Visited a builder of welding cells for small and mid-sized steel fabricators. He orders arms from a catalogue and adds table, fence and control cabinet. He wants a six-axis arc welding robot arm that comes with its wire feeder, torch and floor pedestal. We expect to sell 1,500 a year. It is a mid-priced product: cost matters, but a stopped cell costs the user more.

**What it must do**
- Carry 8 kg, with its centre up to 180 mm from the wrist centre and 70 mm off the last axis.
- Reach 2,032 mm from the vertical axis to the wrist centre, and at least 1.7 m at every height from 0.7 to 1.6 m above the floor.
- Swing 150° each way. With the torch fitted, bend the wrist 120° and roll the torch 240° each way.
- Turn at 180°/s on the three main axes and 380°/s on the three wrist axes, also together.
- Come back to a point within ±0.1 mm at the tool flange.
- Weld at 350 A, 60% duty, two shifts a day, among spatter and grinding dust. The arm itself is to be IP54.
- Not drop in a power cut. A run-away must not wreck castings or gears.
- Weigh no more than 400 kg complete, for his stacker.

**What it must fit**
- Four M24 floor anchors on a 520 mm square.
- 200 V three-phase from his cabinet.
- His stock torch cable: 28 mm thick, 34 mm at the torch end, with a Euro plug 48 mm across and 82 mm long. It wears out, so it must change with both ends on. It must not loop outside the forearm, where it catches on fixtures.

**Our works**
We machine iron and aluminium castings and cut gears. We can't grind or lap tooth flanks, and have no machine that generates bevel or spiral teeth.

---

**What each axis has to hold**

The payload sets the wrist. 8 kg at 180 mm is 8 × 9.81 × 0.18 = 14 N·m on J4 and J5, and at 70 mm it is 5.5 N·m on J6. J3 lifts the level forearm: from estimated link masses, (8 × 1.28 + 3 × 1.1 + 16 × 0.75 + 24 × 0.1) × 9.81 ≈ 275 N·m. For J2, with everything stretched out level, I estimate 890 N·m. J1 carries no weight about its axis, only acceleration.

**Reach, and why the pedestal is tall**

J2 lies 75 mm in front of J1. The lower arm is 840 mm long, and the wrist centre lies 1,100 mm forward of J3 and 195 mm above it: 75 + 840 + √(1,100² + 195²) = 2,032 mm.

On the floor, J2 would be 450 mm up. At 1.6 m height the wrist would then reach 75 + √(1,957² − 1,150²) = 1,658 mm, short of 1.7 m. A 720 mm pedestal puts J2 at 1,170 mm, and the worst height, 0.7 m, still gives 1,975 mm.

The column is a 250 mm square tube with an 8 mm wall. Without its gussets, 890 N·m tilts its top by 0.04 mrad, or 0.08 mm at full reach. A 150 mm tube of the same wall would give about 0.4 mm. Column, plates and gussets are S235, sawn or plasma-cut and welded. The top is faced after welding, so that the robot's foot lies flat.

**A straight way for the torch cable**

With the feeder on the turret, the torch cable would flex across J3 at every move. I put the feeder behind the elbow, in line with the forearm, so that the cable runs straight through J4.

J4 therefore needs a hollow reducer. In its sleeve, of 52 mm bore, stands a fixed acetal guide with a 36 mm way for the cable's 34 mm end and a 15 mm way for the wrist motors' harness. The feeder slides back 32 mm in slotted holes to free the Euro plug, and is lifted off while the cable is drawn out to the rear.

J1 is hollow too. Bundles of 26 and 23 mm pass side by side through a 59 mm liner. With a solid reducer there, they would have to wrap round the outside of the base.

**Motors and reducers**

J2 and J3 have solid cycloidal reducers with the motor in line. J1 and J4 are driven from the side by spur pairs, which leaves their centres free. All six axis motors are 200 V servos with brakes. Motor torque times ratio, before losses:

- J1: 4 N·m × 115.7 = 463 N·m, used at 390.
- J2: 12 × 102.17 = 1,226 N·m, used at 1,000, against 890 needed.
- J3: 4 × 126 = 504 N·m, used at 410, against 275.
- J4: 1.3 × 64.2 = 83 N·m, used at 65, against 14.
- J5: 0.64 × 61.5 = 39 N·m, used at 22, against 14.
- J6: 0.64 × 46.8 = 30 N·m, used at 17, against 5.5.

The reducers' own main bearings carry J1 to J4. Thin crossed roller bearings carry J5 and J6.

**A wrist that is open on one side**

The J5 and J6 motors could sit at the elbow, but their long shafts would take the middle of the tube, where the cable runs. I put them in the rear wrist case. At 1.2 kg each, some 0.76 and 0.9 m from J3, they cost J3 about 20 N·m.

The wrist is built on one side only, so the cable bows through the open side into a hollow flange of 50 mm bore.

J5 needs 18:1 in its last mesh. A bevel pair with a 12-tooth pinion would need 216 teeth, which is 130 mm across even at module 0.6; the case has room for 94. A two-start worm-like pinion on a face ring of 36 teeth fits. J6 has the same kind of pair at 14:1, then a bevel pair to the flange.

**Teeth that are never ground**

Flanks stay as cut, so whatever a quench moves can't be put right. The hypoid rings are milled last, in steel that comes at 450 HB, and run against case-hardened, polished pinions. The large J4 wheel, with its fine teeth, is tempered 42CrMo4 and isn't quenched after cutting. The other gears that we cut, J1's wheel of module 2 among them, are case-hardened 16MnCr5. Each spur gear is thinned by 0.05 of its module, which leaves room for bore positions and quench movement. Ground shims set the hypoid rings and the bevel pair. The bevel flanks are ruled, so they can be milled without a generating machine.

**Castings**

The links are hollow and carry bosses and seats on several sides. At 1,500 a year, sand casting round cores suits that; a metal die couldn't draw cores out of such closed rooms. The base is grey iron and the turret ductile iron, since their weight lies near J1 and the turret takes the stops' blows. The links beyond are A356, sent out for T6 ageing. Iron would weigh 2.7 times as much.

The lower arm has 8 mm walls. Taken as a 125 × 74 mm box, it sees 27 MPa at J2's 2,500 N·m peak, before allowing for rounded corners and core holes. Its fatigue life is still to be worked out. Each reducer seat in turret and elbow is held in position to its motor's seat, within 0.035 to 0.08 mm.

**Power cuts and run-aways**

J2's brake holds 20 × 102.17 = 2,043 N·m, 2.3 times the load; J3's holds 4 × 126 = 504 N·m, 1.8 times its load.

J1, J2 and J3 have steel stops just beyond their travel. I estimate 1,100 J in a run-away. At J2 a mild steel cup folds at about 42 kN over 26 mm, which takes that energy; the drive's own peak is only 2,500 / 0.122 = 20.5 kN, so it does no harm. The J1 finger bends instead. Both are cheap to renew. But a drive that pushes on adds 20.5 × 26 = 533 J, too much for the cup: before release, it must be shown to cut out at the blow, or the stops must take more.

**Leads across the joints**

Four 16 mm² wires share the welding current: 350 × √0.6 = 271 A, or 68 A each. From the base to the turret both bundles run free, coiled in the base, for 850 and 760 mm, so 170° of J1 twists them by 200° and 224° a metre. They climb the outside of the lower arm in clamps and ties and loop over the elbow.

The feeder can go live with the wire, so it stands on laminate with insulated screws. The torch mount is insulated as well.

**Assembly and service**

The robot goes together from the base up: J1 reducer and turret, J2 and the arm, J3 and the elbow, J4 and the tube. The wrist cases are built on the bench and joined on two pins. Torch, feeder, leads and the wrist's connector cover follow. The robot is then lifted by two M12 eyebolts onto the pedestal. With the forearm stretched forward it would tip, since its centre of gravity then lies ahead of both eyebolts. A safe lift is still missing: before release, a folded pose must be worked out that brings it below and between them and leaves the slings clear; if there is none, the eyebolts have to move. The J6 motor draws back and out of its bay without disturbing the J5 gears.

**Against the brief**

- Payload: met on static torque, as above. Life of the unlapped hypoid teeth is to be tested.
- Reach: met, 2,032 mm, and at least 1,975 mm between 0.7 and 1.6 m height.
- Travel: met by the axes. J1 170°; with the torch, J5 140° and J6 270° each way. Whether his torch cable bears a 120° bend isn't shown: its smallest radius must be asked of him.
- Speed: met for each axis alone, 210°/s or more on the main axes and 430°/s or more on the wrist. Bending J5 also turns J6's train, so 380°/s on both takes up to 6,360 of the J6 motor's 6,500 rpm; whether it still has the torque there is to be tested. Their full speeds of 450 and 720°/s can't always be had together.
- Repeatability: to be tested. Play of 0.02 mm in the J5 ring, at 41 mm radius, is 0.04 mm at the flange and 0.3 mm at the wire tip when the load reverses. Backlash in J5's spur pairs nearly doubles both; J1's adds 0.13 mm at full reach. If that is too much, these pairs need less.
- Welding current: lead sizes as above; heating, and the leads' life under two shifts of twist and spatter, to be tested.
- IP54: missed at the base, where the cable way through J1 is open at the top; elsewhere to be tested. Before release, the turret must get a hood that closes the cable way round both bundles. Its shape has to be worked out, since the room over the cable way is open to the rear and the left, and so has a seal in which the bundles can still twist. Bare steel on iron wouldn't keep splashes out behind the connector panel, so a 1.5 mm rubber gasket lies there, squeezed by 20%. A set screw in thread lock closes the M5 thread that goes right through the side wall. Every gear room is sealed. The louvred feeder isn't IP54.
- Power cut: the brakes hold the arm, as above, and J4 to J6 with over 60 N·m against 14; how far it sags before they grip is to be tested. Run-away: to be tested. J4 to J6 are limited by software only, so a run-away can tear their leads: they still need stops or safety-rated limits.
- Mass: met, 180 + 11 + 145 = 336 kg.
- Anchors and 200 V supply: met, with four 30 mm holes on a 520 mm square and 200 V motors.
- Torch cable: changing it with both ends on is met. It runs inside the forearm, but lies open beside the wrist for about 330 mm; whether it catches there is to be tested.
- Cost: not costed. The small tapered bearings, three thin seals and the reducers' spigots are made to order.

One more weak spot: with the forearm laid far over backward, I estimate that the welding leads bend to about 30 mm radius. That is too tight for leads that move: their loop over the elbow must be laid wider.

The model still lacks the changes named above for release: the folded lifting pose, the turret's hood, the wider loop, the limits for J4 to J6, and a proven cut-out of the drives at their stops or stops that take more.

design.py (build123d, millimetres) builds the pieces and their assembly, and ends with product, the parts list, where each made piece names the folder of its shop programs. Its other words: bodies: what moves as one, the first standing still; joins: how the copies of a body hold; joints: a tree, each at 0 in the pose drawn; stops: copies that meet at the end of a range; couples: gears, screws, belts and cables; cables: drawn only; order: each copy with the way it comes from, and how far; show: about six seconds of the product at work; stands: false if it is held, hung or bolted down; mounted: what a wall, door or bench holds; yearly: how many are made in a year; spec: the ratings, loads, sizes and flows of such a product; drives: what moves each axis; tools: tool points with their payload; harnesses: wires and cables with their ends, holds and runs, cut to length; tolerances: datums, sizes and fits that matter, by piece. Part 1 of 5:

FILE: design.py
"""Six-axis arc welding robot: 8 kg payload, 2,032 mm reach, hollow wrist, with wire feeder, torch and pedestal."""

import functools
import math
from bisect import bisect
from itertools import accumulate
from typing import NamedTuple

from build123d import *


# Each link has x forward, y to the robot's left and z up. A "level" is a height along the Z of one of these three frames.
UP, FORWARD, RIGHT = Location(), Plane.YZ.location, Plane.XZ.location
FLIP = Rot(180, 0, 0)
PITCH = {3: 0.5, 4: 0.7, 5: 0.8, 6: 1, 8: 1.25, 10: 1.5, 12: 1.75, 16: 2}
CLEARANCE = {3: 3.4, 4: 4.5, 5: 5.5, 6: 6.6, 8: 9, 10: 11, 12: 13.5, 16: 18}
COUNTERBORE = {3: 6.5, 4: 8, 5: 10, 6: 11, 8: 15, 10: 18, 12: 20, 16: 34}
CENTRE = ((0, 0),)


def polar(radius, angle, centre=(0, 0)):
    return centre[0] + radius * math.cos(math.radians(angle)), centre[1] + radius * math.sin(math.radians(angle))


def circle_of(diameter, count, start=0, centre=(0, 0)):
    return tuple(polar(diameter / 2, start + 360 * k / count, centre) for k in range(count))


def grid_of(us, vs):
    return tuple((u, v) for u in us for v in vs)


def oblong(u0, u1, v0, v1, radius=0):
    return (u0, v0, radius), (u1, v0, radius), (u1, v1, radius), (u0, v1, radius)


def square(side, radius=0):
    return oblong(-side / 2, side / 2, -side / 2, side / 2, radius)


def tie_slots(u, v, width):
    """A bridge along U for a cable tie."""
    return [oblong(u - 6, u + 6, v + s - width / 2, v + s + width / 2, 1) for s in (-6 - width / 2, 6 + width / 2)]


class Holes(NamedTuple):
    """Round cuts from one level to another. kind: drill, tap, tap through, fine tap, flat, ream or bore; lead: the chamfer at the mouth."""
    frame: Location
    top: float
    floor: float
    d: float
    spots: tuple = CENTRE
    kind: str = "bore"
    lead: float = 0


class Pocket(NamedTuple):
    """A milled face, pocket or window: an outline of (u, v, corner radius), cleared from one level to another."""
    frame: Location
    top: float
    floor: float
    outline: tuple


class Mark(NamedTuple):
    """A zero mark: a 90 degree groove in a face at a level that looks toward way, along a radius of the frame from inner to outer."""
    frame: Location
    top: float
    way: int
    angle: float
    inner: float
    outer: float

    @property
    def floor(self):
        return self.top - self.way * MARK_DEEP


class Bolts(NamedTuple):
    """A set of screws: their heads bear at the level seat and stand toward way."""
    frame: Location
    way: int
    seat: float
    spots: tuple
    size: int
    length: float
    standard: str = "ISO4762"

    def own(self):
        """The same set, for a round piece that is drawn about the frame's Z."""
        return self._replace(frame=UP)

    def clear(self, top, floor):
        return Holes(self.frame, top, floor, CLEARANCE[self.size], self.spots, "drill")

    def sunk(self, top):
        return Holes(self.frame, top, self.seat, COUNTERBORE[self.size], self.spots, "flat")

    def tapped(self, top, through=None):
        floor = self.seat - self.way * (self.length + math.ceil(4 * PITCH[self.size])) if through is None else through
        return Holes(self.frame, top, floor, self.size, self.spots, "tap" if through is None else "tap through")


class Port(NamedTuple):
    """Grease ports, M8 x 1 for taper plugs DIN 906, from the outside level mouth to the gear room at the level inside."""
    frame: Location
    mouth: float
    inside: float
    spots: tuple

    def way(self):
        return 1 if self.mouth > self.inside else -1

    def cuts(self):
        thread_end = self.mouth - self.way() * PORT_THREAD
        return Holes(self.frame, self.mouth + 2 * self.way(), thread_end, PORT_D, self.spots), Holes(self.frame, thread_end, self.inside - 2 * self.way(), PORT_D - PORT_PITCH, self.spots)


def radial_ports(axis, angles, level, mouth, inside):
    return [Port(axis * Rot(0, 0, angle) * FORWARD, mouth, inside, ((0, level),)) for angle in angles]


def sealed_seat(name, frame, face, floor, d, spots=CENTRE, gap=0):
    """A bore with a recess at its mouth for a 1.5 mm O-ring, which the part that covers it, gap off the face, squeezes by 20%."""
    step = face + math.copysign(RECESS_DEEP - gap, floor - face)
    return {f"{name} ring recess": Holes(frame, face, step, d + 2 * RECESS_WIDE, spots), f"{name} seat": Holes(frame, step, floor, d, spots, lead=0.3)}


class Clamp(NamedTuple):
    """A cable clamp, DIN 3015-1."""
    bore: float
    pitch: float
    length: float
    high: float

    def holes(self, *spots):
        return tuple((x, y + s * self.pitch / 2) for x, y in spots for s in (-1, 1))


class Motor(NamedTuple):
    side: float
    length: float
    cap: float
    flange: float
    pilot: float
    circle: float
    screw: int
    shaft: tuple
    rotor: tuple
    brake: float
    pinion: tuple = ()


class Gear(NamedTuple):
    module: float
    teeth: int
    levels: tuple
    bore: float = 0
    key: float = 0


def gear_tip(gear):
    return [(gear.module * (gear.teeth + 2) / 2, level) for level in gear.levels]


def apart(a, b):
    return a.module * (a.teeth + b.teeth) / 2


# ---- Axes ----
PEDESTAL_HEIGHT = 720
J2_FORWARD, J2_HEIGHT = 75, 450
ARM_LENGTH = 840
J4_HEIGHT, FOREARM_LENGTH = 195, 1100
FLANGE_REACH = 75
POSE = {"J1": 46, "J2": 22, "J3": -8.5, "J4": -32, "J5": -55, "J6": 0}  # J3 against the lower arm
# The controller ends each travel, and keeps J5 to 140 and J6 to 270 each way while the torch and its cable are fitted. J1 to J3 have stops beyond both ends.
TRAVEL = {"J1": (-170, 170), "J2": (-90, 145), "J3": (-85, 190), "J4": (-190, 190), "J5": (-180, 180), "J6": (-450, 450)}
OVERRUN = {"J1": 1, "J2": 1, "J3": 2}  # from the end of the travel to the stop
STOPS = {axis: (TRAVEL[axis][0] - past, TRAVEL[axis][1] + past) for axis, past in OVERRUN.items()}
MARK_DEEP = 1  # each axis has a pair of marks that line up at zero; they find the motor's turn, and its encoder the rest
J2_CENTRE = (J2_FORWARD, J2_HEIGHT)
J2_AXIS = RIGHT * Pos(*J2_CENTRE)  # in the turret
J3_IN_ARM = Pos(ARM_LENGTH, 0)  # in the lower arm, which lies along X with Z to the robot's right
J4_AXIS = FORWARD * Pos(0, J4_HEIGHT)  # in the elbow
J4_IN_TUBE = Pos(0, 0, -FOREARM_LENGTH)  # in the forearm tube, which lies along Z
FIT, WIDE_FIT, PRESS, SLIDE = 0.02, 0.05, 0.006, 0.003  # a side: off each spigot, off those over 100 across, onto each pressed bearing seat, off each sliding one
REGISTER = 0.005  # a side, off the pilots of the motors and the spigots that centre a reducer or a gear: h6 in H7
SAND_DRAFT, CAST_BLEND = 1.5, 6
EDGE_BREAK = 0.3  # on the cut edges of housings and plates, by chamfer mill; small pieces are tumbled. It is not drawn
NIP = 0.2  # a retainer stands off its housing by this, so that its screws clamp the bearing's ring
SLEEVE_SEAT, SLEEVE_FLANGE = 3, 2.8  # a cable sleeve's flange is bedded in sealant, and never holds the reducer's carrier off its face
RECESS_DEEP, RECESS_WIDE, PORT_D, PORT_PITCH, PORT_THREAD, PLUG_LENGTH, GREASE_WAY = 1.2, 2, 8, 1, 10, 8, 6
GASKET_THICK, GASKET_GAP = 1.5, 1.2  # rubber, squeezed by 20%

# ---- Servo motors ----
J3_MOTOR = Motor(90, 150, 30, 10, 80, 100, 6, (14, 26), (48, 52), 65)
J1_MOTOR = J3_MOTOR._replace(brake=70)
J2_MOTOR = Motor(130, 190, 36, 14, 110, 145, 8, (24, 46), (72, 75), 98)
J4_MOTOR = Motor(60, 100, 18, 8, 50, 70, 5, (14, 28), (32, 40), 43)
J5_MOTOR = Motor(60, 88, 18, 10, 30, 70, 5, (10, 19), (30, 30), 43, Gear(0.8, 17, (7, 19)))
J6_MOTOR = J5_MOTOR._replace(pinion=Gear(0.6, 17, (18, 29.5)))
PILOT_HIGH = 3
SOCKET_HIGH, POWER_HEADER, ENCODER_HEADER = 7, (-4, -50), (14, -78)  # the wrist motors have flat headers that open to the rear

# ---- Spur gears ----
BACKLASH = 0.05  # of the module, off each gear: room for the bores' positions and for what the quench moves
J1_PINION, J1_GEAR = Gear(2, 27, (315, 329), 14, 5), Gear(2, 85, (316, 328), 72)
J4_PINION, J4_GEAR = Gear(1.25, 36, (130, 144), 14, 5), Gear(1.25, 136, (131, 143), 60)
J5_FIRST_GEAR = Gear(0.8, 24, (-288, -280), 6, 2)
SHAFT_PINION = Gear(0.6, 19, (-136, -124.5))
J5_SECOND_GEAR, J6_GEAR = Gear(0.6, 46, (-133.5, -125.5), 10, 3), Gear(0.6, 65, (-133.5, -125.5), 10, 3)
KEY_RISE = {2: 0.8, 3: 1.2, 5: 2, 8: 3}  # DIN 6885, above the shaft
REDUCTION = {"J1": 36.75, "J2": 102.17, "J3": 126, "J4": 17}

# ---- Pedestal ----
FOOT, FOOT_THICK, ANCHORS, ANCHOR_HOLE = square(600, 30), 20, grid_of((-260, 260), (-260, 260)), 30  # for four M24 anchors, which belong to the floor
COLUMN_SIDE, COLUMN_WALL, COLUMN_CORNER = 250, 8, 20
TOP_PLATE, TOP_THICK, VENT = square(356, 10), 25, 80
TOP_STOCK = 5  # milled off the top after welding, so that the robot's foot lies flat
PLATE_HOLDS, PLATE_HOLD_D = grid_of((-90, 90), (0,)), 8  # inside the column; they hold both plates on the mill
COLUMN_LENGTH = PEDESTAL_HEIGHT - FOOT_THICK - TOP_THICK
GUSSET = ((0, 0, 0), (160, 0, 0), (160, 20, 0), (18, 300, 0), (0, 300, 0))
GUSSET_THICK, GUSSET_PITCH = 15, 180

# ---- Base and J1 ----
BASE_SIDE, BASE_FLANGE, BASE_WALL, DECK, DECK_UNDER, BASE_BACK, BOX_TOP = 343, 25, 10, 232, 204, -188, 190
BASE_BOLTS = Bolts(UP, 1, 22, grid_of((-146, 146), (-146, 146)), 16, 45)
LOCATING_HOLES = grid_of((-106, 106), (-156, 156))
BASE_CONE = ((0, -3, 0), (168, -3, 0), (143, 205, 30), (108, DECK + 3, 0), (0, DECK + 3, 0))
BASE_CONE_ROOM = ((0, -3, 0), (158, -3, 0), (134, DECK_UNDER, 25), (31, DECK_UNDER, 0), (30, DECK + 3, 0), (0, DECK + 3, 0))
CABLE_BAR, TIE_BAR, TIE_RUNGS = (0, 30), -60, (-120, -92)  # a cast bar across the hollow, and a short one behind it, with two rungs between them to tie the cables to
EARTH_FACE, EARTH_WASHER = CABLE_BAR[1] - 7.5, (5.3, 10, 0.6)
EARTH_BOLT = Bolts(UP, -1, EARTH_FACE - EARTH_WASHER[2], ((CABLE_BAR[0], 20),), 5, 8)
FRONT_BOX, REAR_BOX = oblong(0, 171, -128, 128, 16), oblong(BASE_BACK - 5.5, 0, -110, 110, 12)
# The J1 stop is a finger of mild steel under the turret. In a run-away its root bends some 35 degrees against the base's lug, takes 1,100 J, and is renewed.
# Its tongue is thin, so that the lug can be thick
STOP_INNER, STOP_OUTER, STOP_THICK, STOP_TONGUE, STOP_FOOT, STOP_ROOT, STOP_TAPER, STOP_TIP = 128, 168, 24, 14, 94, 280, (256, 242), 227
STOP_SWING = math.radians(180 - STOPS["J1"][1])
STOP_LUG = tuple((x, side * (x * math.tan(STOP_SWING) - STOP_TONGUE / 2 / math.cos(STOP_SWING)), 3) for x, side in ((121, -1), (158, -1), (158, 1), (121, 1)))
STOP_LUG_TOP, STOP_BUTTRESS, BUTTRESS_TOP, LUG_BLEND = 238, oblong(112, 165, -40, 40, 10), STOP_TIP - 3, 3
J1_FACE, J1_FLANGE, J1_TOP = 228, 300, 312
J1_CARRIER_D, J1_PILOT, J1_SLEEVE_D, J1_SLEEVE_RING, J1_SLEEVE_FOOT = 176, 199, 70, 268, J1_FACE - SLEEVE_SEAT
J1_CARRIER_BOLTS = Bolts(UP, 1, 298, circle_of(138, 9, 20), 12, 90)
J1_GEAR_BOLTS = Bolts(UP, 1, 322, circle_of(84, 6), 5, 16)
TURRET_BOLTS = Bolts(UP, 1, 314, tuple(polar(113, a) for a in (25, 45, 65, 85, 165, 176, 187, 215, 234, 284, 297, 310)), 10, 35)
PANEL, PANEL_WINDOW = oblong(-100, 100, 21, 179, 6), oblong(-88, 88, 34, 166, 11)
PANEL_THICK, PANEL_SEAT = 4, BASE_BACK + GASKET_GAP  # the gasket lies on the seat, and the panel's back at BASE_BACK
PANEL_BOLTS = Bolts(FORWARD, -1, BASE_BACK - PANEL_THICK, grid_of((-82, 0, 82), (28, 172)), 5, 12)
POWER_SOCKET, SIGNAL_SOCKET, BATTERY_BOX = (-33, 142), (-33, 95), (56, 120)
WELD_SOCKET, CONTROL_SOCKET, GAS_SOCKET = (-50, 53), (0, 53), (45, 53)
SOCKET_WINDOW, SOCKET_FLANGE, BATTERY_WINDOW = (86, 35), (113, 43, 103, 32), (57, 57)  # the sockets are of size 16B, EN 175301-801; the box takes two by two C cells, IEC R14
WELD_SOCKET_D, WELD_SOCKET_FLAT, WELD_STUD = 24, 10.5, 10  # a flat keeps the socket from turning with its plug
ROUND_SOCKETS = ((CONTROL_SOCKET, 20), (GAS_SOCKET, 12))
SOCKET_BOLTS = Bolts(FORWARD, -1, PANEL_BOLTS.seat - 4, tuple((u + du, v + dv) for u, v in (POWER_SOCKET, SIGNAL_SOCKET) for du, dv in grid_of(*[(-pitch / 2, pitch / 2) for pitch in SOCKET_FLANGE[2:]])), 4, 8)
BATTERY_BOLTS = Bolts(FORWARD, -1, PANEL_BOLTS.seat - 4, tuple((BATTERY_BOX[0] + du, BATTERY_BOX[1] + dv) for du, dv in grid_of((-20, 20), (-34, 34))), 4, 8)
J1_OUTLET_ANGLE, J1_OUTLET_RADIUS, J1_OUTLET_LEVEL = 240, 55, 216
J1_OUTLET = (polar(J1_OUTLET_RADIUS, J1_OUTLET_ANGLE),)  # old grease leaves through the reducer's carrier and the deck
BASE_PORTS = radial_ports(UP, (J1_OUTLET_ANGLE,), J1_OUTLET_LEVEL, 121, J1_OUTLET_RADIUS - GREASE_WAY / 2)
BASE_SIDE_HOLE = Holes(Rot(0, 0, -85) * FORWARD, 158, 146, 5, ((0, 85),), "tap through")
BASE_CUTS = {
    "sole": Pocket(UP, -3, 0, square(560)),
    "deck": Holes(UP, DECK + 3, DECK, 240),
    "reducer seat": Holes(UP, DECK, J1_FACE, J1_CARRIER_D, lead=1),
    "sleeve seat": Holes(UP, J1_FACE, J1_SLEEVE_FOOT, 86),
    "cable hole": Holes(UP, J1_SLEEVE_FOOT, DECK_UNDER - 1, 68),
    "carrier threads": J1_CARRIER_BOLTS.tapped(J1_FACE, DECK_UNDER),
    "grease way": Holes(UP, J1_FACE, J1_OUTLET_LEVEL, GREASE_WAY, J1_OUTLET, "drill"),
    "plug spot face": Holes(BASE_PORTS[0].frame, 140, BASE_PORTS[0].mouth, 16, BASE_PORTS[0].spots, "flat"),
    "lug top": Pocket(UP, STOP_LUG_TOP + 3, STOP_LUG_TOP, oblong(115, 200, -40, 40)),
    "zero mark": Mark(UP, STOP_LUG_TOP, 1, 0, 119, 160),
    "foot spot faces": BASE_BOLTS.sunk(BASE_FLANGE),
    "foot holes": BASE_BOLTS.clear(0, BASE_FLANGE),
    "locating holes": Holes(UP, 0, BASE_FLANGE, 8, LOCATING_HOLES, "drill"),
    "earth spot face": Holes(UP, EARTH_FACE - 2.5, EARTH_FACE, 13, EARTH_BOLT.spots, "flat"),
    "earth thread": EARTH_BOLT.tapped(EARTH_FACE),
    "panel face": Pocket(FORWARD, BASE_BACK - 9, PANEL_SEAT, oblong(-220, 220, -110, 300)),
    "panel window": Pocket(FORWARD, PANEL_SEAT, BASE_BACK + 17, PANEL_WINDOW),
    "panel threads": PANEL_BOLTS.tapped(PANEL_SEAT, BASE_BACK + 16),
}
J1_SLEEVE = ((32, J1_SLEEVE_FOOT), (42.5, J1_SLEEVE_FOOT), (42.5, J1_SLEEVE_FOOT + SLEEVE_FLANGE), (J1_SLEEVE_D / 2, J1_SLEEVE_FOOT + SLEEVE_FLANGE), (J1_SLEEVE_D / 2, 340),
             (J1_SLEEVE_D / 2 - 0.8, 342), (33, 342), (32, 341))
J1_LINER = ((31.5, 200), (31.8, 203), (32 + FIT, 206), (32 + FIT, 342), (34.5, 342), (34.5, 346), (33, 346), (30.5, 344.5), (29.5, 341), (29.5, 204), (30.5, 200))

# ---- Turret and J2 ----
TURRET_TOP, J1_MOTOR_ANGLE = 340, 118
J1_MOTOR_AT = polar(apart(J1_PINION, J1_GEAR), J1_MOTOR_ANGLE)
J1_MOTOR_BOLTS = Bolts(UP, 1, TURRET_TOP + J1_MOTOR.flange, circle_of(J1_MOTOR.circle, 4, 45, J1_MOTOR_AT), 6, 20)
TURRET_RADIUS = 130
TURRET_FOOT = ((-172, 0, 200), (-160, -78, 24), (-70, -109, 0), (0, 0, 0), (65, 112, 0), (-2, 156, 40), (-112, 156, 30), (-165, 70, 60))
TURRET_DRAFT = ((0, 294, 0), (190, 298, 0), (190, 342, 0), (0, 346, 0), (-190, 342, 0), (-190, 298, 0))
TURRET_DOME = ((-87, 310, 16), (-84, 478, 80), (50, 552, 30), (156, 400, 30), (96, 310, 16))
TURRET_TAB = oblong(-101, -70, 432, 470, 6)
# The J2 stop is a steel dog, let into the inner side of the arm, with a cup of mild steel on each flank that meets a pad of the turret's foot end on. A cup bears
# the drive's peak torque unharmed. In a fall on a released brake it folds at some 42 kN over 26 mm, takes 1,100 J, and is renewed
BUFFER_D, BUFFER_WALL, BUFFER_LENGTH, BUFFER_FLOOR, BUFFER_RADIUS, BUFFER_LEVEL, BUFFER_END = 28, 2.5, 44, 4, 122, 88, 18
DOG_ANGLE, BUFFER_SPREAD, DOG_LEVELS, PAD_LEVELS = 16, 22, (74, 114), (72, 103)
BUFFER_SEAT, BUFFER_SIDES = BUFFER_END - BUFFER_LENGTH, (1, -1)


def flank_of(side, outline, angle=0):
    """An outline of (out along a buffer's radius, on along its stroke, corner radius), for a dog that stands at an angle."""
    heading = angle + side * BUFFER_SPREAD
    return tuple((*polar(on, heading + side * 90, polar(out, heading)), radius) for out, on, radius in outline)


DOG_AT_STOPS = [(side, 90 - stop + DOG_ANGLE) for side, stop in zip(BUFFER_SIDES, STOPS["J2"])]
J2_PAD = ((105, BUFFER_END - 3, 2), (144, BUFFER_END - 3, 4), (144, 42, 6), (98, 72, 6))
J2_PAD_FACE = oblong(93, 154, BUFFER_END - 22, BUFFER_END, 8.5)
RIM_RELIEF = ((-110, 301, 8.5), (100, 323, 8.5), (100, 370, 8.5), (-110, 370, 8.5))  # the arm's bowed back passes over it, also while a cup folds
EYE_SPOTS, EYE_BOSS, EYE_FACES = ((J2_FORWARD, -28), (-87, -22)), 34, (557, 467)  # for two M12 eyebolts, which come out after the lift
CABLE_ROOM = ((-125, 347, 0), (-125, 424, 0), (-72, 424, 0), (-72, 472, 30), (-6, 510, 8), (-18, 450, 60), (0, 390, 60), (38, 362, 6), (38, 347, 0))
J2_BARREL, J2_PILOT, J2_FLANGE, J2_MOTOR_FACE, J2_CARRIER_D = 102, 156, 68, -26, 140
ARM_FACE, HUB_FACE = 106, 110
J2_CASE_BOLTS = Bolts(J2_AXIS, 1, 90, circle_of(173, 16, 11.25), 8, 35)
J2_MOTOR_BOLTS = Bolts(J2_AXIS, -1, J2_MOTOR_FACE - J2_MOTOR.flange, circle_of(J2_MOTOR.circle, 4, 45), 8, 25)
J2_DRAW_BOLT = Bolts(J2_AXIS, 1, 86, CENTRE, 8, 80)
J2_COVER_BOLTS = Bolts(J2_AXIS, -1, J2_MOTOR_FACE - 8, tuple(polar(93, a) for a in (-18, 18, 90)), 6, 20)
J2_COVER_SIDE, J2_COVER_DEPTH, J2_COVER_WALL = 160, 202, 4.5
TURRET_CLAMP, CABLE_CLAMP, THIN_CLAMP, CLAMP_SEAT = Clamp(28, 40, 59, 42), Clamp(22, 33, 50, 36), Clamp(18, 26, 42, 33), 28
TURRET_CLAMPS, CLAMP_SPACER = ((-140, 26), (-140, -30)), 40
TURRET_CLAMP_BOLTS = Bolts(UP, 1, TURRET_TOP + CLAMP_SPACER + CLAMP_SEAT, TURRET_CLAMP.holes(TURRET_CLAMPS[0]) + CABLE_CLAMP.holes(TURRET_CLAMPS[1]), 6, 80)
JACKING_HOLES = tuple(polar(119, a) for a in (55, 200, 270))  # screws in these lift the turret off the reducer
STOP_BOLTS = Bolts(UP, -1, STOP_ROOT + 1.5, grid_of((-(STOP_INNER + STOP_OUTER) / 2,), (-32, 32)), 12, 35)
TURRET_PORTS = [Port(UP, 344, 330, ((-34, 40),)), *radial_ports(J2_AXIS, (60,), 14, 103, 75)]
TURRET_CUTS = {
    "sole": Pocket(UP, 293, J1_FLANGE, square(560)),
    "reducer seat": Holes(UP, J1_FLANGE, J1_TOP + 1, J1_PILOT, lead=1),
    "gear room": Holes(UP, J1_TOP + 1, 330, 179),
    "seal seat": Holes(UP, 330, 338, 85, lead=0.5),
    "sleeve hole": Holes(UP, 338, 347, 74),
    "flange holes": TURRET_BOLTS.clear(J1_FLANGE, 346),
    "jacking threads": Holes(UP, J1_FLANGE, 346, 8, JACKING_HOLES, "tap through"),
    "stop threads": STOP_BOLTS.tapped(J1_FLANGE),
    "J1 zero mark": Mark(UP, J1_FLANGE, -1, 0, 122, TURRET_RADIUS + 2),
    "J1 motor face": Pocket(UP, 346, TURRET_TOP, oblong(-220, J1_MOTOR_AT[0] + 49, J1_MOTOR_AT[1] - 49, 220, 11)),
    "clamp face": Pocket(UP, 346, TURRET_TOP, oblong(-220, -123.5, -130, 130, 11)),
    "rim relief": Pocket(RIGHT, TURRET_RADIUS + 1, ARM_FACE - 1, RIM_RELIEF),
    **sealed_seat("J1 motor", UP, TURRET_TOP, TURRET_TOP - 5, J1_MOTOR.pilot, (J1_MOTOR_AT,)),
    "pinion room": Holes(UP, TURRET_TOP - 5, J1_TOP + 1, 63, (J1_MOTOR_AT,)),
    "J1 motor threads": J1_MOTOR_BOLTS.tapped(TURRET_TOP),
    "flange counterbores": TURRET_BOLTS.sunk(358),
    "clamp threads": TURRET_CLAMP_BOLTS.tapped(TURRET_TOP),
    **{f"eyebolt face {k + 1}": Holes(UP, face + 9, face, EYE_BOSS - 2, (spot,), "flat") for k, (spot, face) in enumerate(zip(EYE_SPOTS, EYE_FACES))},
    **{f"eyebolt thread {k + 1}": Holes(UP, face, face - 24, 12, (spot,), "tap") for k, (spot, face) in enumerate(zip(EYE_SPOTS, EYE_FACES))},
    **{f"{name} stop pad": Pocket(J2_AXIS, TURRET_RADIUS + 1, PAD_LEVELS[0], flank_of(side, J2_PAD_FACE, angle)) for name, (side, angle) in zip(("rear", "front"), DOG_AT_STOPS)},
    "J2 face": Holes(J2_AXIS, J2_FLANGE + 3, J2_FLANGE, 210),
    "J2 zero mark": Mark(J2_AXIS, J2_FLANGE, 1, 0, 94, J2_BARREL + 2),
    "J2 seat": Holes(J2_AXIS, J2_FLANGE, 34, J2_PILOT, lead=1),
    "J2 threads": J2_CASE_BOLTS.tapped(J2_FLANGE),
    "J2 motor face": Pocket(J2_AXIS, J2_MOTOR_FACE - 3, J2_MOTOR_FACE, oblong(-125, 125, -86, 125, 11)),
    **sealed_seat("J2 motor", J2_AXIS, J2_MOTOR_FACE, -7, J2_MOTOR.pilot),
    "J2 motor threads": J2_MOTOR_BOLTS.tapped(J2_MOTOR_FACE),
    "cover threads": J2_COVER_BOLTS.tapped(J2_MOTOR_FACE),
}
J2_COVER_CUTS = {
    "rim": Pocket(UP, J2_MOTOR_FACE + 2, J2_MOTOR_FACE, square(400)),
    "screw holes": J2_COVER_BOLTS.own().clear(J2_MOTOR_FACE, J2_COVER_BOLTS.seat),
    "plug window": Pocket(FORWARD, -J2_COVER_SIDE / 2, -J2_COVER_SIDE / 2 + 13, oblong(-42, 42, -212, -146, 11)),
}

# ---- Lower arm: rows of (along, front, rear, inner level, outer level, fullness, parting level) ----
ARM_WALL, ARM_PARTING, ARM_FULL = 8, 130, (3.0, 5)
ARM_ROWS = [(*row, ARM_FULL, ARM_PARTING) for row in (
    (-103, -103, 103, 108, 192), (15, -100, 103, 108, 192), (60, -84, 104, 108, 192), (110, -56, 106, 108, 191), (200, -28, 112, 108, 189), (320, -13, 118, 108, 186),
    (480, -5, 120, 108, 182), (600, -10, 117, 108, 179), (700, -26, 110, 108, 176), (775, -56, 99, 108, 173), (828, -78, 86, 108, 171), (922, -82, 82, 108, 170))]
ARM_HUBS = (103, 82)
HUB_POCKET, HUB_FLOOR, HUB_SOLID, SCOOP_RADIUS, SCOOP_SLOPE = 70, 134, 146, 46, 11
ARM_LUG = ((-10, -92, 0), (-58, -105, 6), (-79, -100, 6), (-94, -30, 0))
CORE_HOLES, CORE_HOLE = ((250, 46), (630, 50)), 44
ARM_CLAMPS, ARM_CLAMP_FACE, BRACKET_THICK = ((215, 80), (742, 71)), 188, 3
ARM_BOSS, ARM_BOSS_D, ARM_PAD = (266, 68), 20, oblong(400, 480, 36, 78, 6)  # a tapped boss beside the lower clamp, and a raised pad on the inner side
SHOULDER_WASHER = (10.5, 20, 2)
J2_CARRIER_BOLTS = Bolts(UP, 1, HUB_FLOOR + SHOULDER_WASHER[2], circle_of(112, 12, 15), 10, 40)
J3_CARRIER_BOLTS = Bolts(J3_IN_ARM, -1, 54, circle_of(76, 9), 8, 80)
J3_DOWEL_AT, J3_DOWEL, J3_DOWEL_FOOT = polar(47, 180), (12, 30), 98  # with the spigot, it takes in shear what the screws' friction leaves of an emergency stop
J3_DOWEL_FLOAT = 0.5  # each way along the radius, in a slot of the carrier: the spigot alone centres the reducer, and the dowel only clocks it
J3_HUB_WEB = oblong(ARM_LENGTH + 30, ARM_LENGTH + 90, -24, 24, 6)  # ties the elbow hub to the outer wall, and feeds it from its riser
DOG = Rot(0, 0, DOG_ANGLE)
DOG_FLANK, DOG_NOSE, DOG_CORNER = (102, 143), (158, 23), 5


def dog_outline(play=0):
    flank, (x, y) = [(out + way * play, BUFFER_SEAT + play, DOG_CORNER) for out, way in zip(DOG_FLANK, (-1, 1))], DOG_NOSE
    return *flank_of(1, flank), (x + play, y + play, DOG_CORNER), (x + play, -y - play, DOG_CORNER), *flank_of(-1, flank)[::-1]


DOG_BOLTS = Bolts(DOG, -1, DOG_LEVELS[0] + 12, grid_of((142,), (-12, 12)), 12, 50)
BUFFERS = [Rot(0, 0, side * BUFFER_SPREAD) * Pos(BUFFER_RADIUS, side * BUFFER_SEAT, BUFFER_LEVEL) * Rot(-90 * side, 0, 0) for side in BUFFER_SIDES]  # on the dog, with Z along the stroke
BUFFER_BOLTS = [Bolts(seat, 1, BUFFER_FLOOR, CENTRE, 6, 12) for seat in BUFFERS]
DOG_BOSS = oblong(64, 167, -37, 37, 14)
# The J3 stop is a tongue of mild steel on the elbow, between two pins of the arm. They lie within the reducer's flange, where no cable catches on them.
# The tongue bears the drive's peak torque, and bends at 1,800 N m, before the reducer comes to harm
J3_STOP_ANGLE, J3_TONGUE_HALF, J3_STOP_LEVELS, STOP_PIN_RADIUS, STOP_PIN_D, STOP_PIN_LENGTH, STOP_PIN_STUD, STOP_THREAD = 12, 10, (93, 105), 76, 18, 12, 12, 25
STOP_PIN_SPREAD = math.degrees(math.asin((J3_TONGUE_HALF + STOP_PIN_D / 2) / STOP_PIN_RADIUS))
STOP_PINS = tuple(polar(STOP_PIN_RADIUS, J3_STOP_ANGLE + side * STOP_PIN_SPREAD + stop - 90, (ARM_LENGTH, 0)) for side, stop in zip((-1, 1), STOPS["J3"]))
ARM_PORTS = [Port(UP, HUB_FLOOR, HUB_FACE, CENTRE), Port(J3_IN_ARM, 122, HUB_FACE, CENTRE)]  # the outlets of J2 and, under the cap, of J3
ARM_FRONT_HOLE = Holes(UP, 195, 172, 6.8, ((203, 11),), "drill")
J3_CARRIER_D, HUB_CAP_D, HUB_CAP_FACE = 118, 50, 167
ARM_CLAMP_BOLTS = Bolts(UP, 1, ARM_CLAMP_FACE + BRACKET_THICK + CLAMP_SEAT, CABLE_CLAMP.holes(*ARM_CLAMPS), 6, 40)
CABLE_BRACKET = ((-20, -28, 4), (20, -28, 4), (20, 30, 4), (12, 36, 4), (12, 70, 4), (-12, 70, 4), (-12, 36, 4), (-20, 30, 4))
TIE_BRIDGE = 52
TIE_SLOTS = tie_slots(0, TIE_BRIDGE, 4)
BRACKET_HOLES = CABLE_CLAMP.holes(*CENTRE)
ARM_CUTS = {
    "service holes": Holes(UP, 195, 105, 6.8, ((330, 76), (640, 72), (-66, -93)), "drill"),  # they drain the arm and hold it on the machine
    "J2 face": Holes(UP, ARM_FACE - 3, ARM_FACE, 200),
    "J3 face": Holes(J3_IN_ARM, ARM_FACE - 3, ARM_FACE, 180),
    "dog face": Pocket(DOG, ARM_FACE - 3, ARM_FACE, oblong(70, 185, -55, 55, 11)),
    "dog pocket": Pocket(DOG, ARM_FACE, DOG_LEVELS[1], dog_outline(WIDE_FIT)),
    "dog threads": DOG_BOLTS.tapped(DOG_LEVELS[1]),
    "stop pin threads": Bolts(UP, -1, ARM_FACE, STOP_PINS, STOP_PIN_STUD, STOP_THREAD).tapped(ARM_FACE),
    "J2 zero mark": Mark(UP, ARM_FACE, -1, -90, 78, 95),
    "J3 zero mark": Mark(J3_IN_ARM, ARM_FACE, -1, 90, 62, 75),
    "J2 seat": Holes(UP, ARM_FACE, HUB_FACE, J2_CARRIER_D, lead=1),
    "J3 seat": Holes(J3_IN_ARM, ARM_FACE, HUB_FACE, J3_CARRIER_D, lead=1),
    "J2 holes": J2_CARRIER_BOLTS.clear(HUB_FACE, HUB_FLOOR + 3),
    "J3 threads": J3_CARRIER_BOLTS.tapped(HUB_FACE),
    "dowel hole": Holes(J3_IN_ARM, HUB_FACE, J3_DOWEL_FOOT + J3_DOWEL[1], J3_DOWEL[0] - 0.01, (J3_DOWEL_AT,), "ream"),
    "front hole": ARM_FRONT_HOLE,
    "pocket floor": Holes(UP, HUB_FLOOR + 3, HUB_FLOOR, 2 * HUB_POCKET - 6),
    "cap face": Holes(J3_IN_ARM, 172, HUB_CAP_FACE, 60),
    "cap seat": Holes(J3_IN_ARM, HUB_CAP_FACE, 158, HUB_CAP_D),
    "clamp faces": Holes(UP, ARM_CLAMP_FACE + 10, ARM_CLAMP_FACE, 80, ARM_CLAMPS),
    "clamp threads": ARM_CLAMP_BOLTS.tapped(ARM_CLAMP_FACE),
    "boss face": Holes(UP, ARM_CLAMP_FACE + 6, ARM_CLAMP_FACE + 2, ARM_BOSS_D + 2, (ARM_BOSS,)),
    "boss thread": Holes(UP, ARM_CLAMP_FACE + 2, ARM_CLAMP_FACE - 14, 6, (ARM_BOSS,), "tap through"),
}

# ---- Elbow, J3 and J4 ----
J3_BARREL, J3_PILOT, J3_FLANGE, J3_ROOM_FLOOR, J3_MOTOR_FACE, WEDGE_FACE = 84, 126, 72, 16, -2, 64
J3_CASE_BOLTS = Bolts(RIGHT, -1, 45, circle_of(144, 12, 15), 6, 40)
J3_MOTOR_BOLTS = Bolts(RIGHT, -1, J3_MOTOR_FACE - J3_MOTOR.flange, circle_of(J3_MOTOR.circle, 4, 45), 6, 20)
J3_DRAW_BOLT = Bolts(RIGHT, 1, 84, CENTRE, 5, 70)
J4_REAR, J4_FLANGE, J4_FACE, J4_PILOT, J4_CARRIER_D, J4_SLEEVE_D, J4_ROOM_D, J4_ROOM_FLOOR, J4_MOTOR_FACE = 115, 228, 246, 126, 108, 58, 177, 144.5, 158
J4_BARREL = ((0, J4_REAR - 5, 0), (100, J4_REAR - 5, 0), (100, 150, 200), (82.5, J4_FLANGE + 5, 0), (0, J4_FLANGE + 5, 0))
J4_BARREL_ROOM = ((0, J4_REAR - 8, 0), (85, J4_REAR - 8, 0), (85, 142, 3), (56, 142, 3), (56, 174, 0), (60, 178, 0), (60, J4_FLANGE + 7, 0), (0, J4_FLANGE + 7, 0))
WEDGE = ((20, -78, 0), (198, 30, 25), (222, 150, 0), (J4_REAR + 2, 150, 0), (J4_REAR + 2, 72, 12), (40, 62, 0))
WEDGE_ROOM = ((92, -18, 6), (156, 21, 8), (156, 90, 6), (131, 90, 6), (131, 58, 12), (92, 52, 6))
J4_MOTOR_BLOCK = oblong(J4_REAR + 2, J4_MOTOR_FACE + 7, J4_HEIGHT - 41, J4_HEIGHT + 41, 10)
J4_MOTOR_AT = (apart(J4_PINION, J4_GEAR), 0)
FEEDER_PAD, BOX_PAD = 80, 300
J4_CASE_BOLTS = Bolts(J4_AXIS, 1, 238, circle_of(140, 12, 15), 6, 20)
J4_CARRIER_BOLTS = Bolts(J4_AXIS, -1, 180, circle_of(93, 8, 22.5), 6, 80)
J4_GEAR_BOLTS = Bolts(J4_AXIS, -1, 135, circle_of(70, 6), 4, 16)
J4_MOTOR_BOLTS = Bolts(J4_AXIS, 1, J4_MOTOR_FACE + J4_MOTOR.flange, circle_of(J4_MOTOR.circle, 4, 45, J4_MOTOR_AT), 5, 16)
J4_COVER_BOLTS = Bolts(J4_AXIS, -1, J4_REAR - 6, circle_of(188, 8, 22.5), 5, 16)
FEEDER_SHEET, FEEDER_BEND = 5, 6
# The feeder's case can go live with the wire, so its bracket stands on a plate of laminate and its screws in shoulder bushes
FEEDER_INSULATOR, FEEDER_SEAT, FEEDER_HOLE = oblong(-58, 58, -76, 10, 6), FEEDER_PAD + 4, 11.5
FEEDER_BUSH, FEEDER_WASHER = ((4.1, -8), (5.5, -8), (5.5, 0), (9, 0), (9, 2), (4.1, 2)), (8.4, 16, 1.6)
FEEDER_FLOOR = FEEDER_SEAT + FEEDER_SHEET
FEEDER_BRACKET_BOLTS = Bolts(UP, 1, FEEDER_FLOOR + FEEDER_BUSH[-1][1] + FEEDER_WASHER[2], grid_of((-36, 36), (-50, -16)), 8, 25)
BOX_PLATE, BOX_PLATE_THICK, BOX_PLATE_HOLE = oblong(110, 210, -42, 42, 8), 12, 9
BOX = oblong(66, 226, -48, 72, 6)
BOX_FLOOR, BOX_SEAM, BOX_LID = BOX_PAD + BOX_PLATE_THICK, 378, 404
BOX_BOLTS = Bolts(UP, 1, BOX_FLOOR + 3, grid_of((160, 195), (-18, 18)), 6, 25)
BOX_LID_BOLTS = Bolts(UP, 1, BOX_LID - 10, grid_of((74, 218), (-40, 64)), 4, 25)
BOX_GLAND, GLAND_NOSE = (-22, 340), (49, -22, 318)
ELBOW_CLAMP = (174, 66)
EQUIPMENT_SPOTS, EQUIPMENT_BOSS, EQUIPMENT_FACE = grid_of((129,), (74, 98)), 17, WEDGE_FACE + 2
ELBOW_CLAMP_BOLTS = Bolts(RIGHT, 1, WEDGE_FACE + CLAMP_SEAT, CABLE_CLAMP.holes(ELBOW_CLAMP), 6, 40)
LEFT_CLAMP_BOLTS = Bolts(RIGHT, -1, -CLAMP_SEAT, THIN_CLAMP.holes(ELBOW_CLAMP), 6, 40)
J4_OUTLET_LEVEL = 208
ELBOW_PORTS = [*radial_ports(RIGHT, (270,), 30, 82.5, 60), *radial_ports(J4_AXIS, (45,), J4_OUTLET_LEVEL, 87, J4_PILOT / 2)]
J4_PORTS = [Port(UP, 92, 105, (polar(54, 180),))]
J3_STOP_FRAME, J3_LUG = RIGHT * Rot(0, 0, J3_STOP_ANGLE), oblong(J3_BARREL + 5, 122, -32, 32, 4)
J3_STOP = (*J3_LUG, (J3_LUG[0][0], J3_TONGUE_HALF, 3), (68, J3_TONGUE_HALF, 1), (68, -J3_TONGUE_HALF, 1), (J3_LUG[0][0], -J3_TONGUE_HALF, 3))
J3_STOP_BOLTS, J3_STOP_SINK = Bolts(J3_STOP_FRAME, 1, J3_STOP_LEVELS[1], grid_of((105,), (-16, 16)), 12, 35, "ISO10642"), 27
ELBOW_CUTS = {
    "stop seat": Pocket(J3_STOP_FRAME, J3_STOP_LEVELS[0] + 3, J3_STOP_LEVELS[0], oblong(J3_BARREL - 10, 140, -50, 50)),
    "stop threads": J3_STOP_BOLTS.tapped(J3_STOP_LEVELS[0]),
    "J3 face": Holes(RIGHT, J3_FLANGE + 3, J3_FLANGE, 174),
    "J3 zero mark": Mark(RIGHT, J3_FLANGE, 1, 180, 76, J3_BARREL + 1),
    "J3 seat": Holes(RIGHT, J3_FLANGE, 45, J3_PILOT, lead=1),
    "equipment faces": Holes(RIGHT, EQUIPMENT_FACE + 2, EQUIPMENT_FACE, 20, EQUIPMENT_SPOTS, "flat"),
    "equipment threads": Holes(RIGHT, EQUIPMENT_FACE, WEDGE_FACE - 15, 8, EQUIPMENT_SPOTS, "tap"),
    "barrel threads": Holes(RIGHT, 100, 90, 5, grid_of((126,), (J4_HEIGHT - 26, J4_HEIGHT + 26)), "tap"),
    "small barrel threads": Holes(RIGHT, 100, 93, 4, grid_of((126,), (J4_HEIGHT - 13, J4_HEIGHT, J4_HEIGHT + 13)), "tap"),
    "clamp threads": ELBOW_CLAMP_BOLTS.tapped(WEDGE_FACE),
    "left clamp threads": LEFT_CLAMP_BOLTS.tapped(0),
    "J3 motor face": Holes(RIGHT, J3_MOTOR_FACE - 3, J3_MOTOR_FACE, 176),
    **sealed_seat("J3 motor", RIGHT, J3_MOTOR_FACE, J3_ROOM_FLOOR + 1, J3_MOTOR.pilot),
    "J3 motor threads": J3_MOTOR_BOLTS.tapped(J3_MOTOR_FACE),
    "J3 counterbores": J3_CASE_BOLTS.sunk(J3_MOTOR_FACE),
    "J3 holes": J3_CASE_BOLTS.clear(J3_CASE_BOLTS.seat, J3_FLANGE),
    "J4 face": Holes(J4_AXIS, J4_FLANGE + 5, J4_FLANGE, 176),
    "J4 zero mark": Mark(J4_AXIS, J4_FLANGE, 1, 180, 75, 86),
    "J4 seat": Holes(J4_AXIS, J4_FLANGE, 174, J4_PILOT, lead=1),
    "J4 threads": J4_CASE_BOLTS.tapped(J4_FLANGE),
    "J4 motor face": Pocket(J4_AXIS, J4_FLANGE + 5, J4_MOTOR_FACE, oblong(J4_MOTOR_AT[0] - 32, 170, -60, 60, 11)),
    **sealed_seat("J4 motor", J4_AXIS, J4_MOTOR_FACE, 128, J4_MOTOR.pilot, (J4_MOTOR_AT,)),
    "J4 motor threads": J4_MOTOR_BOLTS.tapped(J4_MOTOR_FACE)._replace(floor=J4_ROOM_FLOOR + 2.5),  # the drill's point stops short of the gear room
    "cover face": Holes(J4_AXIS, J4_REAR - 6, J4_REAR, 202),
    "gear room": Holes(J4_AXIS, J4_REAR, J4_ROOM_FLOOR, J4_ROOM_D, lead=1),
    "cover threads": J4_COVER_BOLTS.tapped(J4_REAR),
    "feeder pad": Pocket(UP, FEEDER_PAD + 5, FEEDER_PAD, oblong(-120, 70, -130, 70, 11)),
    "feeder threads": FEEDER_BRACKET_BOLTS.tapped(FEEDER_PAD),
    "box pad": Pocket(UP, BOX_PAD + 4, BOX_PAD, oblong(40, 300, -120, 120)),
    "box threads": BOX_BOLTS.tapped(BOX_PAD),
}
J4_SLEEVE = ((27, 94), (J4_SLEEVE_D / 2 - 0.6, 94), (J4_SLEEVE_D / 2, 96), (J4_SLEEVE_D / 2, J4_FACE), (35, J4_FACE), (35, J4_FACE + SLEEVE_FLANGE), (27, J4_FACE + SLEEVE_FLANGE),
             (26, J4_FACE + SLEEVE_FLANGE - 1), (26, 95))
J4_COVER = ((30, 92), (62, 92), (84, 103), (98, 103), (100, 105), (100, J4_REAR), (J4_ROOM_D / 2 - WIDE_FIT, J4_REAR), (J4_ROOM_D / 2 - WIDE_FIT, 123), (J4_ROOM_D / 2 - 1, 124), (80, 124), (80, 112), (58, 105), (36, 105), (36, 97), (30, 97))
J4_COVER_RING, J4_SLEEVE_RING = 119, 236
# A guide stands still inside the turning sleeve. Its way for the torch cable passes the cable's 34 mm torch end, and is open to the top, so that the guide
# also lifts off the cable; the wrist's harness lies in a groove under it
GUIDE_ENDS, GUIDE_FLANGE, TORCH_WAY, HARNESS_WAY, GUIDE_SLOT = (88, 255), 92, (7.5, 36), (-15.5, 15), 30  # the ways: height over the axis, and bore
J4_GUIDE = ((0, GUIDE_ENDS[0]), (45, GUIDE_ENDS[0]), (46, GUIDE_ENDS[0] + 1), (46, GUIDE_FLANGE), (25.5, GUIDE_FLANGE), (25.5, GUIDE_ENDS[1] - 0.5), (25, GUIDE_ENDS[1]), (0, GUIDE_ENDS[1]))
GUIDE_BOLTS = Bolts(J4_AXIS, -1, GUIDE_ENDS[0], tuple(polar(40.5, a) for a in (30, 150, 270)), 4, 10)

# ---- Wire feeder ----
FEEDER = oblong(-198, 10, 114, 314, 8)
FEEDER_HALF, FEEDER_CHEEK, FEEDER_OUTLET, FEEDER_HEIGHT = 80, 156, 24, J4_HEIGHT + TORCH_WAY[0]
FEEDER_AXIS = FORWARD * Pos(0, FEEDER_HEIGHT)
EURO_THREAD, EURO_PITCH, TORCH_PLUG_END = 33, 2, 96  # the Euro torch connector
TORCH_PLUG = ((0, FEEDER_OUTLET), (EURO_THREAD / 2, FEEDER_OUTLET), (EURO_THREAD / 2, 14), (24, 14), (24, 38), (21, 38), (21, 62), (16, 80), (16, TORCH_PLUG_END), (0, TORCH_PLUG_END))
FEEDER_BRACKET_REAR, FEEDER_SLIDE, FEEDER_TONGUE = -178, (-32, 2), ((12, -64, 0), (62, -64, 8), (62, 0, 8), (12, 50, 0))
FEEDER_TIE = (-212, -46)
FEEDER_TAIL = ((FEEDER_BRACKET_REAR, -14, 0), (-228, -24, 6), (-228, -68, 6), (FEEDER_BRACKET_REAR, -68, 0))

FEEDER_SCREWS = grid_of((-132, -16), (138,))
FEEDER_SLOT, FEEDER_SLOTS = FEEDER_SLIDE[1] - FEEDER_SLIDE[0], tuple((x + sum(FEEDER_SLIDE) / 2, z) for x, z in FEEDER_SCREWS)
FEEDER_BOLTS_RIGHT = Bolts(RIGHT, 1, FEEDER_HALF + FEEDER_SHEET, FEEDER_SCREWS, 6, 12)
FEEDER_BOLTS_LEFT = Bolts(RIGHT, -1, -FEEDER_HALF - FEEDER_SHEET, FEEDER_SCREWS, 6, 12)
LOUVRES = tuple((x, z) for x in (-145, -34) for z in (186, 205, 224, 274, 292))
FEEDER_SEAM = 11  # from the edge of each side to the seam of its door
FEEDER_POWER, FEEDER_CONTROL, FEEDER_GAS, FEEDER_STUB = (-42, 262), (-42, 160), (10, 150), 14

# ---- Forearm tube ----
TUBE_REAR, TUBE_FRONT, TUBE_RADIUS, TUBE_WALL = J4_FACE - 4 - FOREARM_LENGTH, -445, 59, 6
COLLAR_RADIUS, COLLAR_FACE, TUBE_NOSE = 75, TUBE_REAR + 4, 63  # the collar stands over the reducer's screws
TUBE = ((0, TUBE_REAR - 4, 0), (COLLAR_RADIUS, TUBE_REAR - 4, 0), (COLLAR_RADIUS, COLLAR_FACE + 5, 3), (TUBE_RADIUS, TUBE_REAR + 30, 20), (TUBE_RADIUS, TUBE_FRONT - 36, 20), (63, TUBE_FRONT - 22, 6), (63, TUBE_FRONT + 4, 0),
        (0, TUBE_FRONT + 4, 0))
TUBE_ROOM = ((0, TUBE_REAR - 6, 0), (28, TUBE_REAR - 6, 0), (28, TUBE_REAR + 26, 4), (TUBE_RADIUS - TUBE_WALL, TUBE_REAR + 34, 8), (TUBE_RADIUS - TUBE_WALL, TUBE_FRONT - 32, 8), (28, TUBE_FRONT - 24, 4), (28, TUBE_FRONT + 6, 0), (0, TUBE_FRONT + 6, 0))
CASE_BOLTS = Bolts(FORWARD, 1, -427, ((0, 39), (0, -39), polar(39, 32), polar(39, -32), (-42, 25), (-42, -25)), 6, 30)
CASE_SPIGOT, TUBE_PIN, PIN = 66, (polar(42, 180),), (5, 14)  # the pin clocks the wrist to the zero mark of J4
TUBE_CUTS = {
    "rear face": Holes(UP, TUBE_REAR - 5, TUBE_REAR, 160),
    "reducer seat": Holes(J4_IN_TUBE, J4_FACE - 4, J4_FACE, J4_CARRIER_D, lead=0.5),
    "sleeve seat": Holes(J4_IN_TUBE, J4_FACE, J4_FACE + SLEEVE_SEAT, 70.2),
    "rear threads": J4_CARRIER_BOLTS._replace(frame=J4_IN_TUBE).tapped(J4_FACE),
    "zero mark": Mark(UP, COLLAR_FACE, -1, 180, 69, COLLAR_RADIUS + 1),
    "front face": Holes(UP, TUBE_FRONT + 5, TUBE_FRONT, 150),
    "case seat": Holes(UP, TUBE_FRONT, TUBE_FRONT - 5, CASE_SPIGOT, lead=0.5),
    "front threads": CASE_BOLTS.own().tapped(TUBE_FRONT),
    "pin hole": Holes(UP, TUBE_FRONT, TUBE_FRONT - PIN[1] / 2, PIN[0] - 0.01, TUBE_PIN, "ream"),
}

# ---- Wrist cases; spots along the forearm are (y, z) ----
CASE_JOINT, CASE_WALL_BACK, CASE_HALF, BAY_HALF, BAY_FLOOR, CASE_MOUTH = -140, -154, 55, 44, 31, -305
CASE_SECTION = ((10, -CASE_HALF, 0), (10, CASE_HALF, 0), (-106, CASE_HALF, 9), (-114, 20, 40), (-114.8, 0, 0), (-114, -20, 40), (-106, -CASE_HALF, 9))
CASE_PLAN = ((-441, 0, 0), (CASE_MOUTH, 0, 0), (-268, -24, 20), (CASE_JOINT + 3, -24, 0), (CASE_JOINT + 3, -120, 0), (CASE_WALL_BACK - 4, -120, 0), (CASE_WALL_BACK - 4, -90, 0), (-441, -50, 0))
CASE_SLEEVE = ((0, TUBE_FRONT - 8, 0), (63, TUBE_FRONT - 8, 0), (63, -434, 3), (58, -428, 6), (58, CASE_MOUTH, 4), (0, CASE_MOUTH, 0))
SEAM_SLOPE = 8
SEAM = Pos(CASE_WALL_BACK, -86, 0) * Rot(0, 0, -SEAM_SLOPE) * RIGHT  # the slanted joint under the connector cover
HYPOID_OFFSET = 19
J5_PINION_AT, J6_PINION_AT = (-83, HYPOID_OFFSET), (-88, -HYPOID_OFFSET)
# Nothing is set in the three spur meshes: both motors have pilots, two pins locate the cases, and each case has its seats and pin holes cut in one set-up.
SHAFT_ANGLE, J6_MOTOR_ANGLE = 20, 21
SHAFT_AT = polar(apart(SHAFT_PINION, J5_SECOND_GEAR), SHAFT_ANGLE, J5_PINION_AT)
J5_MOTOR_AT = polar(apart(J5_MOTOR.pinion, J5_FIRST_GEAR), -90, SHAFT_AT)
J6_MOTOR_AT = polar(apart(J6_MOTOR.pinion, J6_GEAR), J6_MOTOR_ANGLE, J6_PINION_AT)
# The block steps back under its bearing boss, so that the J6 motor draws out of its mesh and leaves the bay with everything else in place
J5_MOTOR_FACE, BLOCK_FLOOR, BLOCK_FRONT, BOSS_FRONT, BOSS_UNDER, BLOCK_TOP, BLOCK_SEAT = -297, -277, -274, -266, 15.5, 40.5, -BAY_HALF - 1
J5_MOTOR_BOLTS = Bolts(FORWARD, -1, J5_MOTOR_FACE - J5_MOTOR.flange, circle_of(J5_MOTOR.circle, 4, 45, J5_MOTOR_AT), 5, 25)
J6_MOTOR_BOLTS = Bolts(FORWARD, -1, CASE_WALL_BACK - J6_MOTOR.flange, circle_of(J6_MOTOR.circle, 4, 45, J6_MOTOR_AT), 5, 20)
BLOCK = oblong(-96, -34.5, BLOCK_SEAT, BLOCK_TOP, 3)
BLOCK_BOLTS = Bolts(UP, -1, -50, ((-280.5, -59), (-290.5, -41)), 5, 16)
BLOCK_PINS, BLOCK_PIN = ((-279.5, -41), (-291.5, -59)), (6, 20)  # they line the block's bearing up with the one in the wall, and are drawn by their M4 threads
SHAFT_SEAL, FRONT_BEARING = (8, 14, 4), -147
OUTER_JOINT_BOLTS = Bolts(FORWARD, -1, CASE_WALL_BACK, ((-95, 45), (-99, -44), (-104, 6), (-101, 34)), 5, 25)
INNER_JOINT_BOLTS = Bolts(FORWARD, 1, CASE_JOINT + 8, ((-35, 47), (-35, -47)), 5, 16)
CASE_PINS, BUSH_AT, BUSH_HOLE, BUSH_BORE = grid_of((-52,), (-46, 46)), (-406, -16), 20, 11
COVER_BOLTS = Bolts(SEAM, 1, 6, grid_of((-264, -154, -22), (-50, 50)), 4, 16)
STRIP_THICK, STRIP_GAP = 3, 2  # foam, squeezed by 33%
COVER_WALL, COVER_REAR, COVER_FRONT = 4, ((-436, -40), (-408, -120)), CASE_WALL_BACK - STRIP_GAP
GASKET = ((-284, -CASE_HALF, 3), (-1, -CASE_HALF, 0), (-1, -BAY_HALF - 1, 0), (-274, -BAY_HALF - 1, 6), (-274, BAY_HALF + 1, 6), (-1, BAY_HALF + 1, 0), (-1, CASE_HALF, 0), (-284, CASE_HALF, 3))
REAR_CASE_CUTS = {
    "rear face": Holes(FORWARD, TUBE_FRONT - 8, TUBE_FRONT - 4, 140),
    "rear holes": CASE_BOLTS.clear(TUBE_FRONT, CASE_BOLTS.seat + 3),
    "key holes": Holes(FORWARD, TUBE_FRONT, CASE_BOLTS.seat + 10, 6, J5_MOTOR_BOLTS.spots[::3], "drill"),  # the ways to the inner screws of the J5 motor; the tube closes them
    "tube pin hole": Holes(FORWARD, TUBE_FRONT, TUBE_FRONT + PIN[1] / 2 + 1, PIN[0] + 0.02, TUBE_PIN, "ream"),
    "joint face": Pocket(FORWARD, CASE_JOINT + 3, CASE_JOINT, oblong(-200, 60, -140, 140)),
    "J6 motor seat": Holes(FORWARD, CASE_JOINT, CASE_WALL_BACK - 4, J6_MOTOR.pilot, (J6_MOTOR_AT,)),
    "bearing seat": Holes(FORWARD, CASE_JOINT, FRONT_BEARING, 16 - 2 * PRESS, (SHAFT_AT,), lead=0.5),
    "seal seat": Holes(FORWARD, FRONT_BEARING, FRONT_BEARING - 0.5 - SHAFT_SEAL[2], SHAFT_SEAL[1], (SHAFT_AT,), lead=0.3),
    "shaft hole": Holes(FORWARD, FRONT_BEARING - 0.5 - SHAFT_SEAL[2], CASE_WALL_BACK - 4, 10, (SHAFT_AT,), "drill"),
    "motor threads": J6_MOTOR_BOLTS.tapped(CASE_JOINT, CASE_WALL_BACK - 4),
    "joint holes": OUTER_JOINT_BOLTS.clear(CASE_JOINT, CASE_WALL_BACK - 4),
    "joint threads": INNER_JOINT_BOLTS.tapped(CASE_JOINT),
    "pin holes": Holes(FORWARD, CASE_JOINT, CASE_JOINT - PIN[1] / 2, PIN[0] - 0.01, CASE_PINS, "ream"),
    "sleeve spot faces": CASE_BOLTS._replace(spots=CASE_BOLTS.spots[:4]).sunk(CASE_BOLTS.seat + 3),
    "motor face": Pocket(RIGHT, 116, BAY_FLOOR + 0.5, oblong(CASE_WALL_BACK - 18, CASE_WALL_BACK, -49, BAY_HALF + 1, 8.5)),
    "screw seat": Pocket(RIGHT, 60, BAY_FLOOR + 0.5, oblong(CASE_BOLTS.seat, -384, -40, 40, 6.5)),
    "cable hole": Holes(RIGHT, BAY_FLOOR + 0.5, 22, BUSH_HOLE, (BUSH_AT,), "drill"),
    "block seat": Pocket(RIGHT, 88, BAY_FLOOR + 0.5, oblong(J5_MOTOR_FACE - 14, CASE_WALL_BACK - 4, BLOCK_SEAT, -20, 11)),
    "wall back": Pocket(RIGHT, 116, 86, oblong(-190, CASE_WALL_BACK, -80, 80)),
    "seam": Pocket(SEAM, 18, 0, oblong(-285, -1, -90, 90)),
    "cover threads": COVER_BOLTS.tapped(0),
    "block holes": BLOCK_BOLTS.clear(-CASE_HALF, -BAY_HALF),
    "block counterbores": BLOCK_BOLTS.sunk(-CASE_HALF),
    "block pin holes": Holes(UP, -CASE_HALF, -BAY_HALF, BLOCK_PIN[0] + 0.01, BLOCK_PINS, "ream"),
}
CASE_SIDE_HOLES = Holes(RIGHT, 25, 35, 4, grid_of((-190,), (-49.5, 49.5)), "tap")  # for the user's cable clips
COVER_CUTS = {
    "rim": Pocket(UP, -2, GASKET_GAP, oblong(-400, 100, -150, 150)),
    "end face": Pocket(SEAM.inverse() * FORWARD, CASE_JOINT, COVER_FRONT, square(400)),
    **{f"screw notch {k + 1}": Pocket(UP, 70, COVER_BOLTS.seat, oblong(u - 7, u + 7, *sorted((0.91 * v, 1.4 * v)), 6.5)) for k, (u, v) in enumerate(COVER_BOLTS.spots)},
    "screw holes": COVER_BOLTS.own().clear(COVER_BOLTS.seat, GASKET_GAP),
}
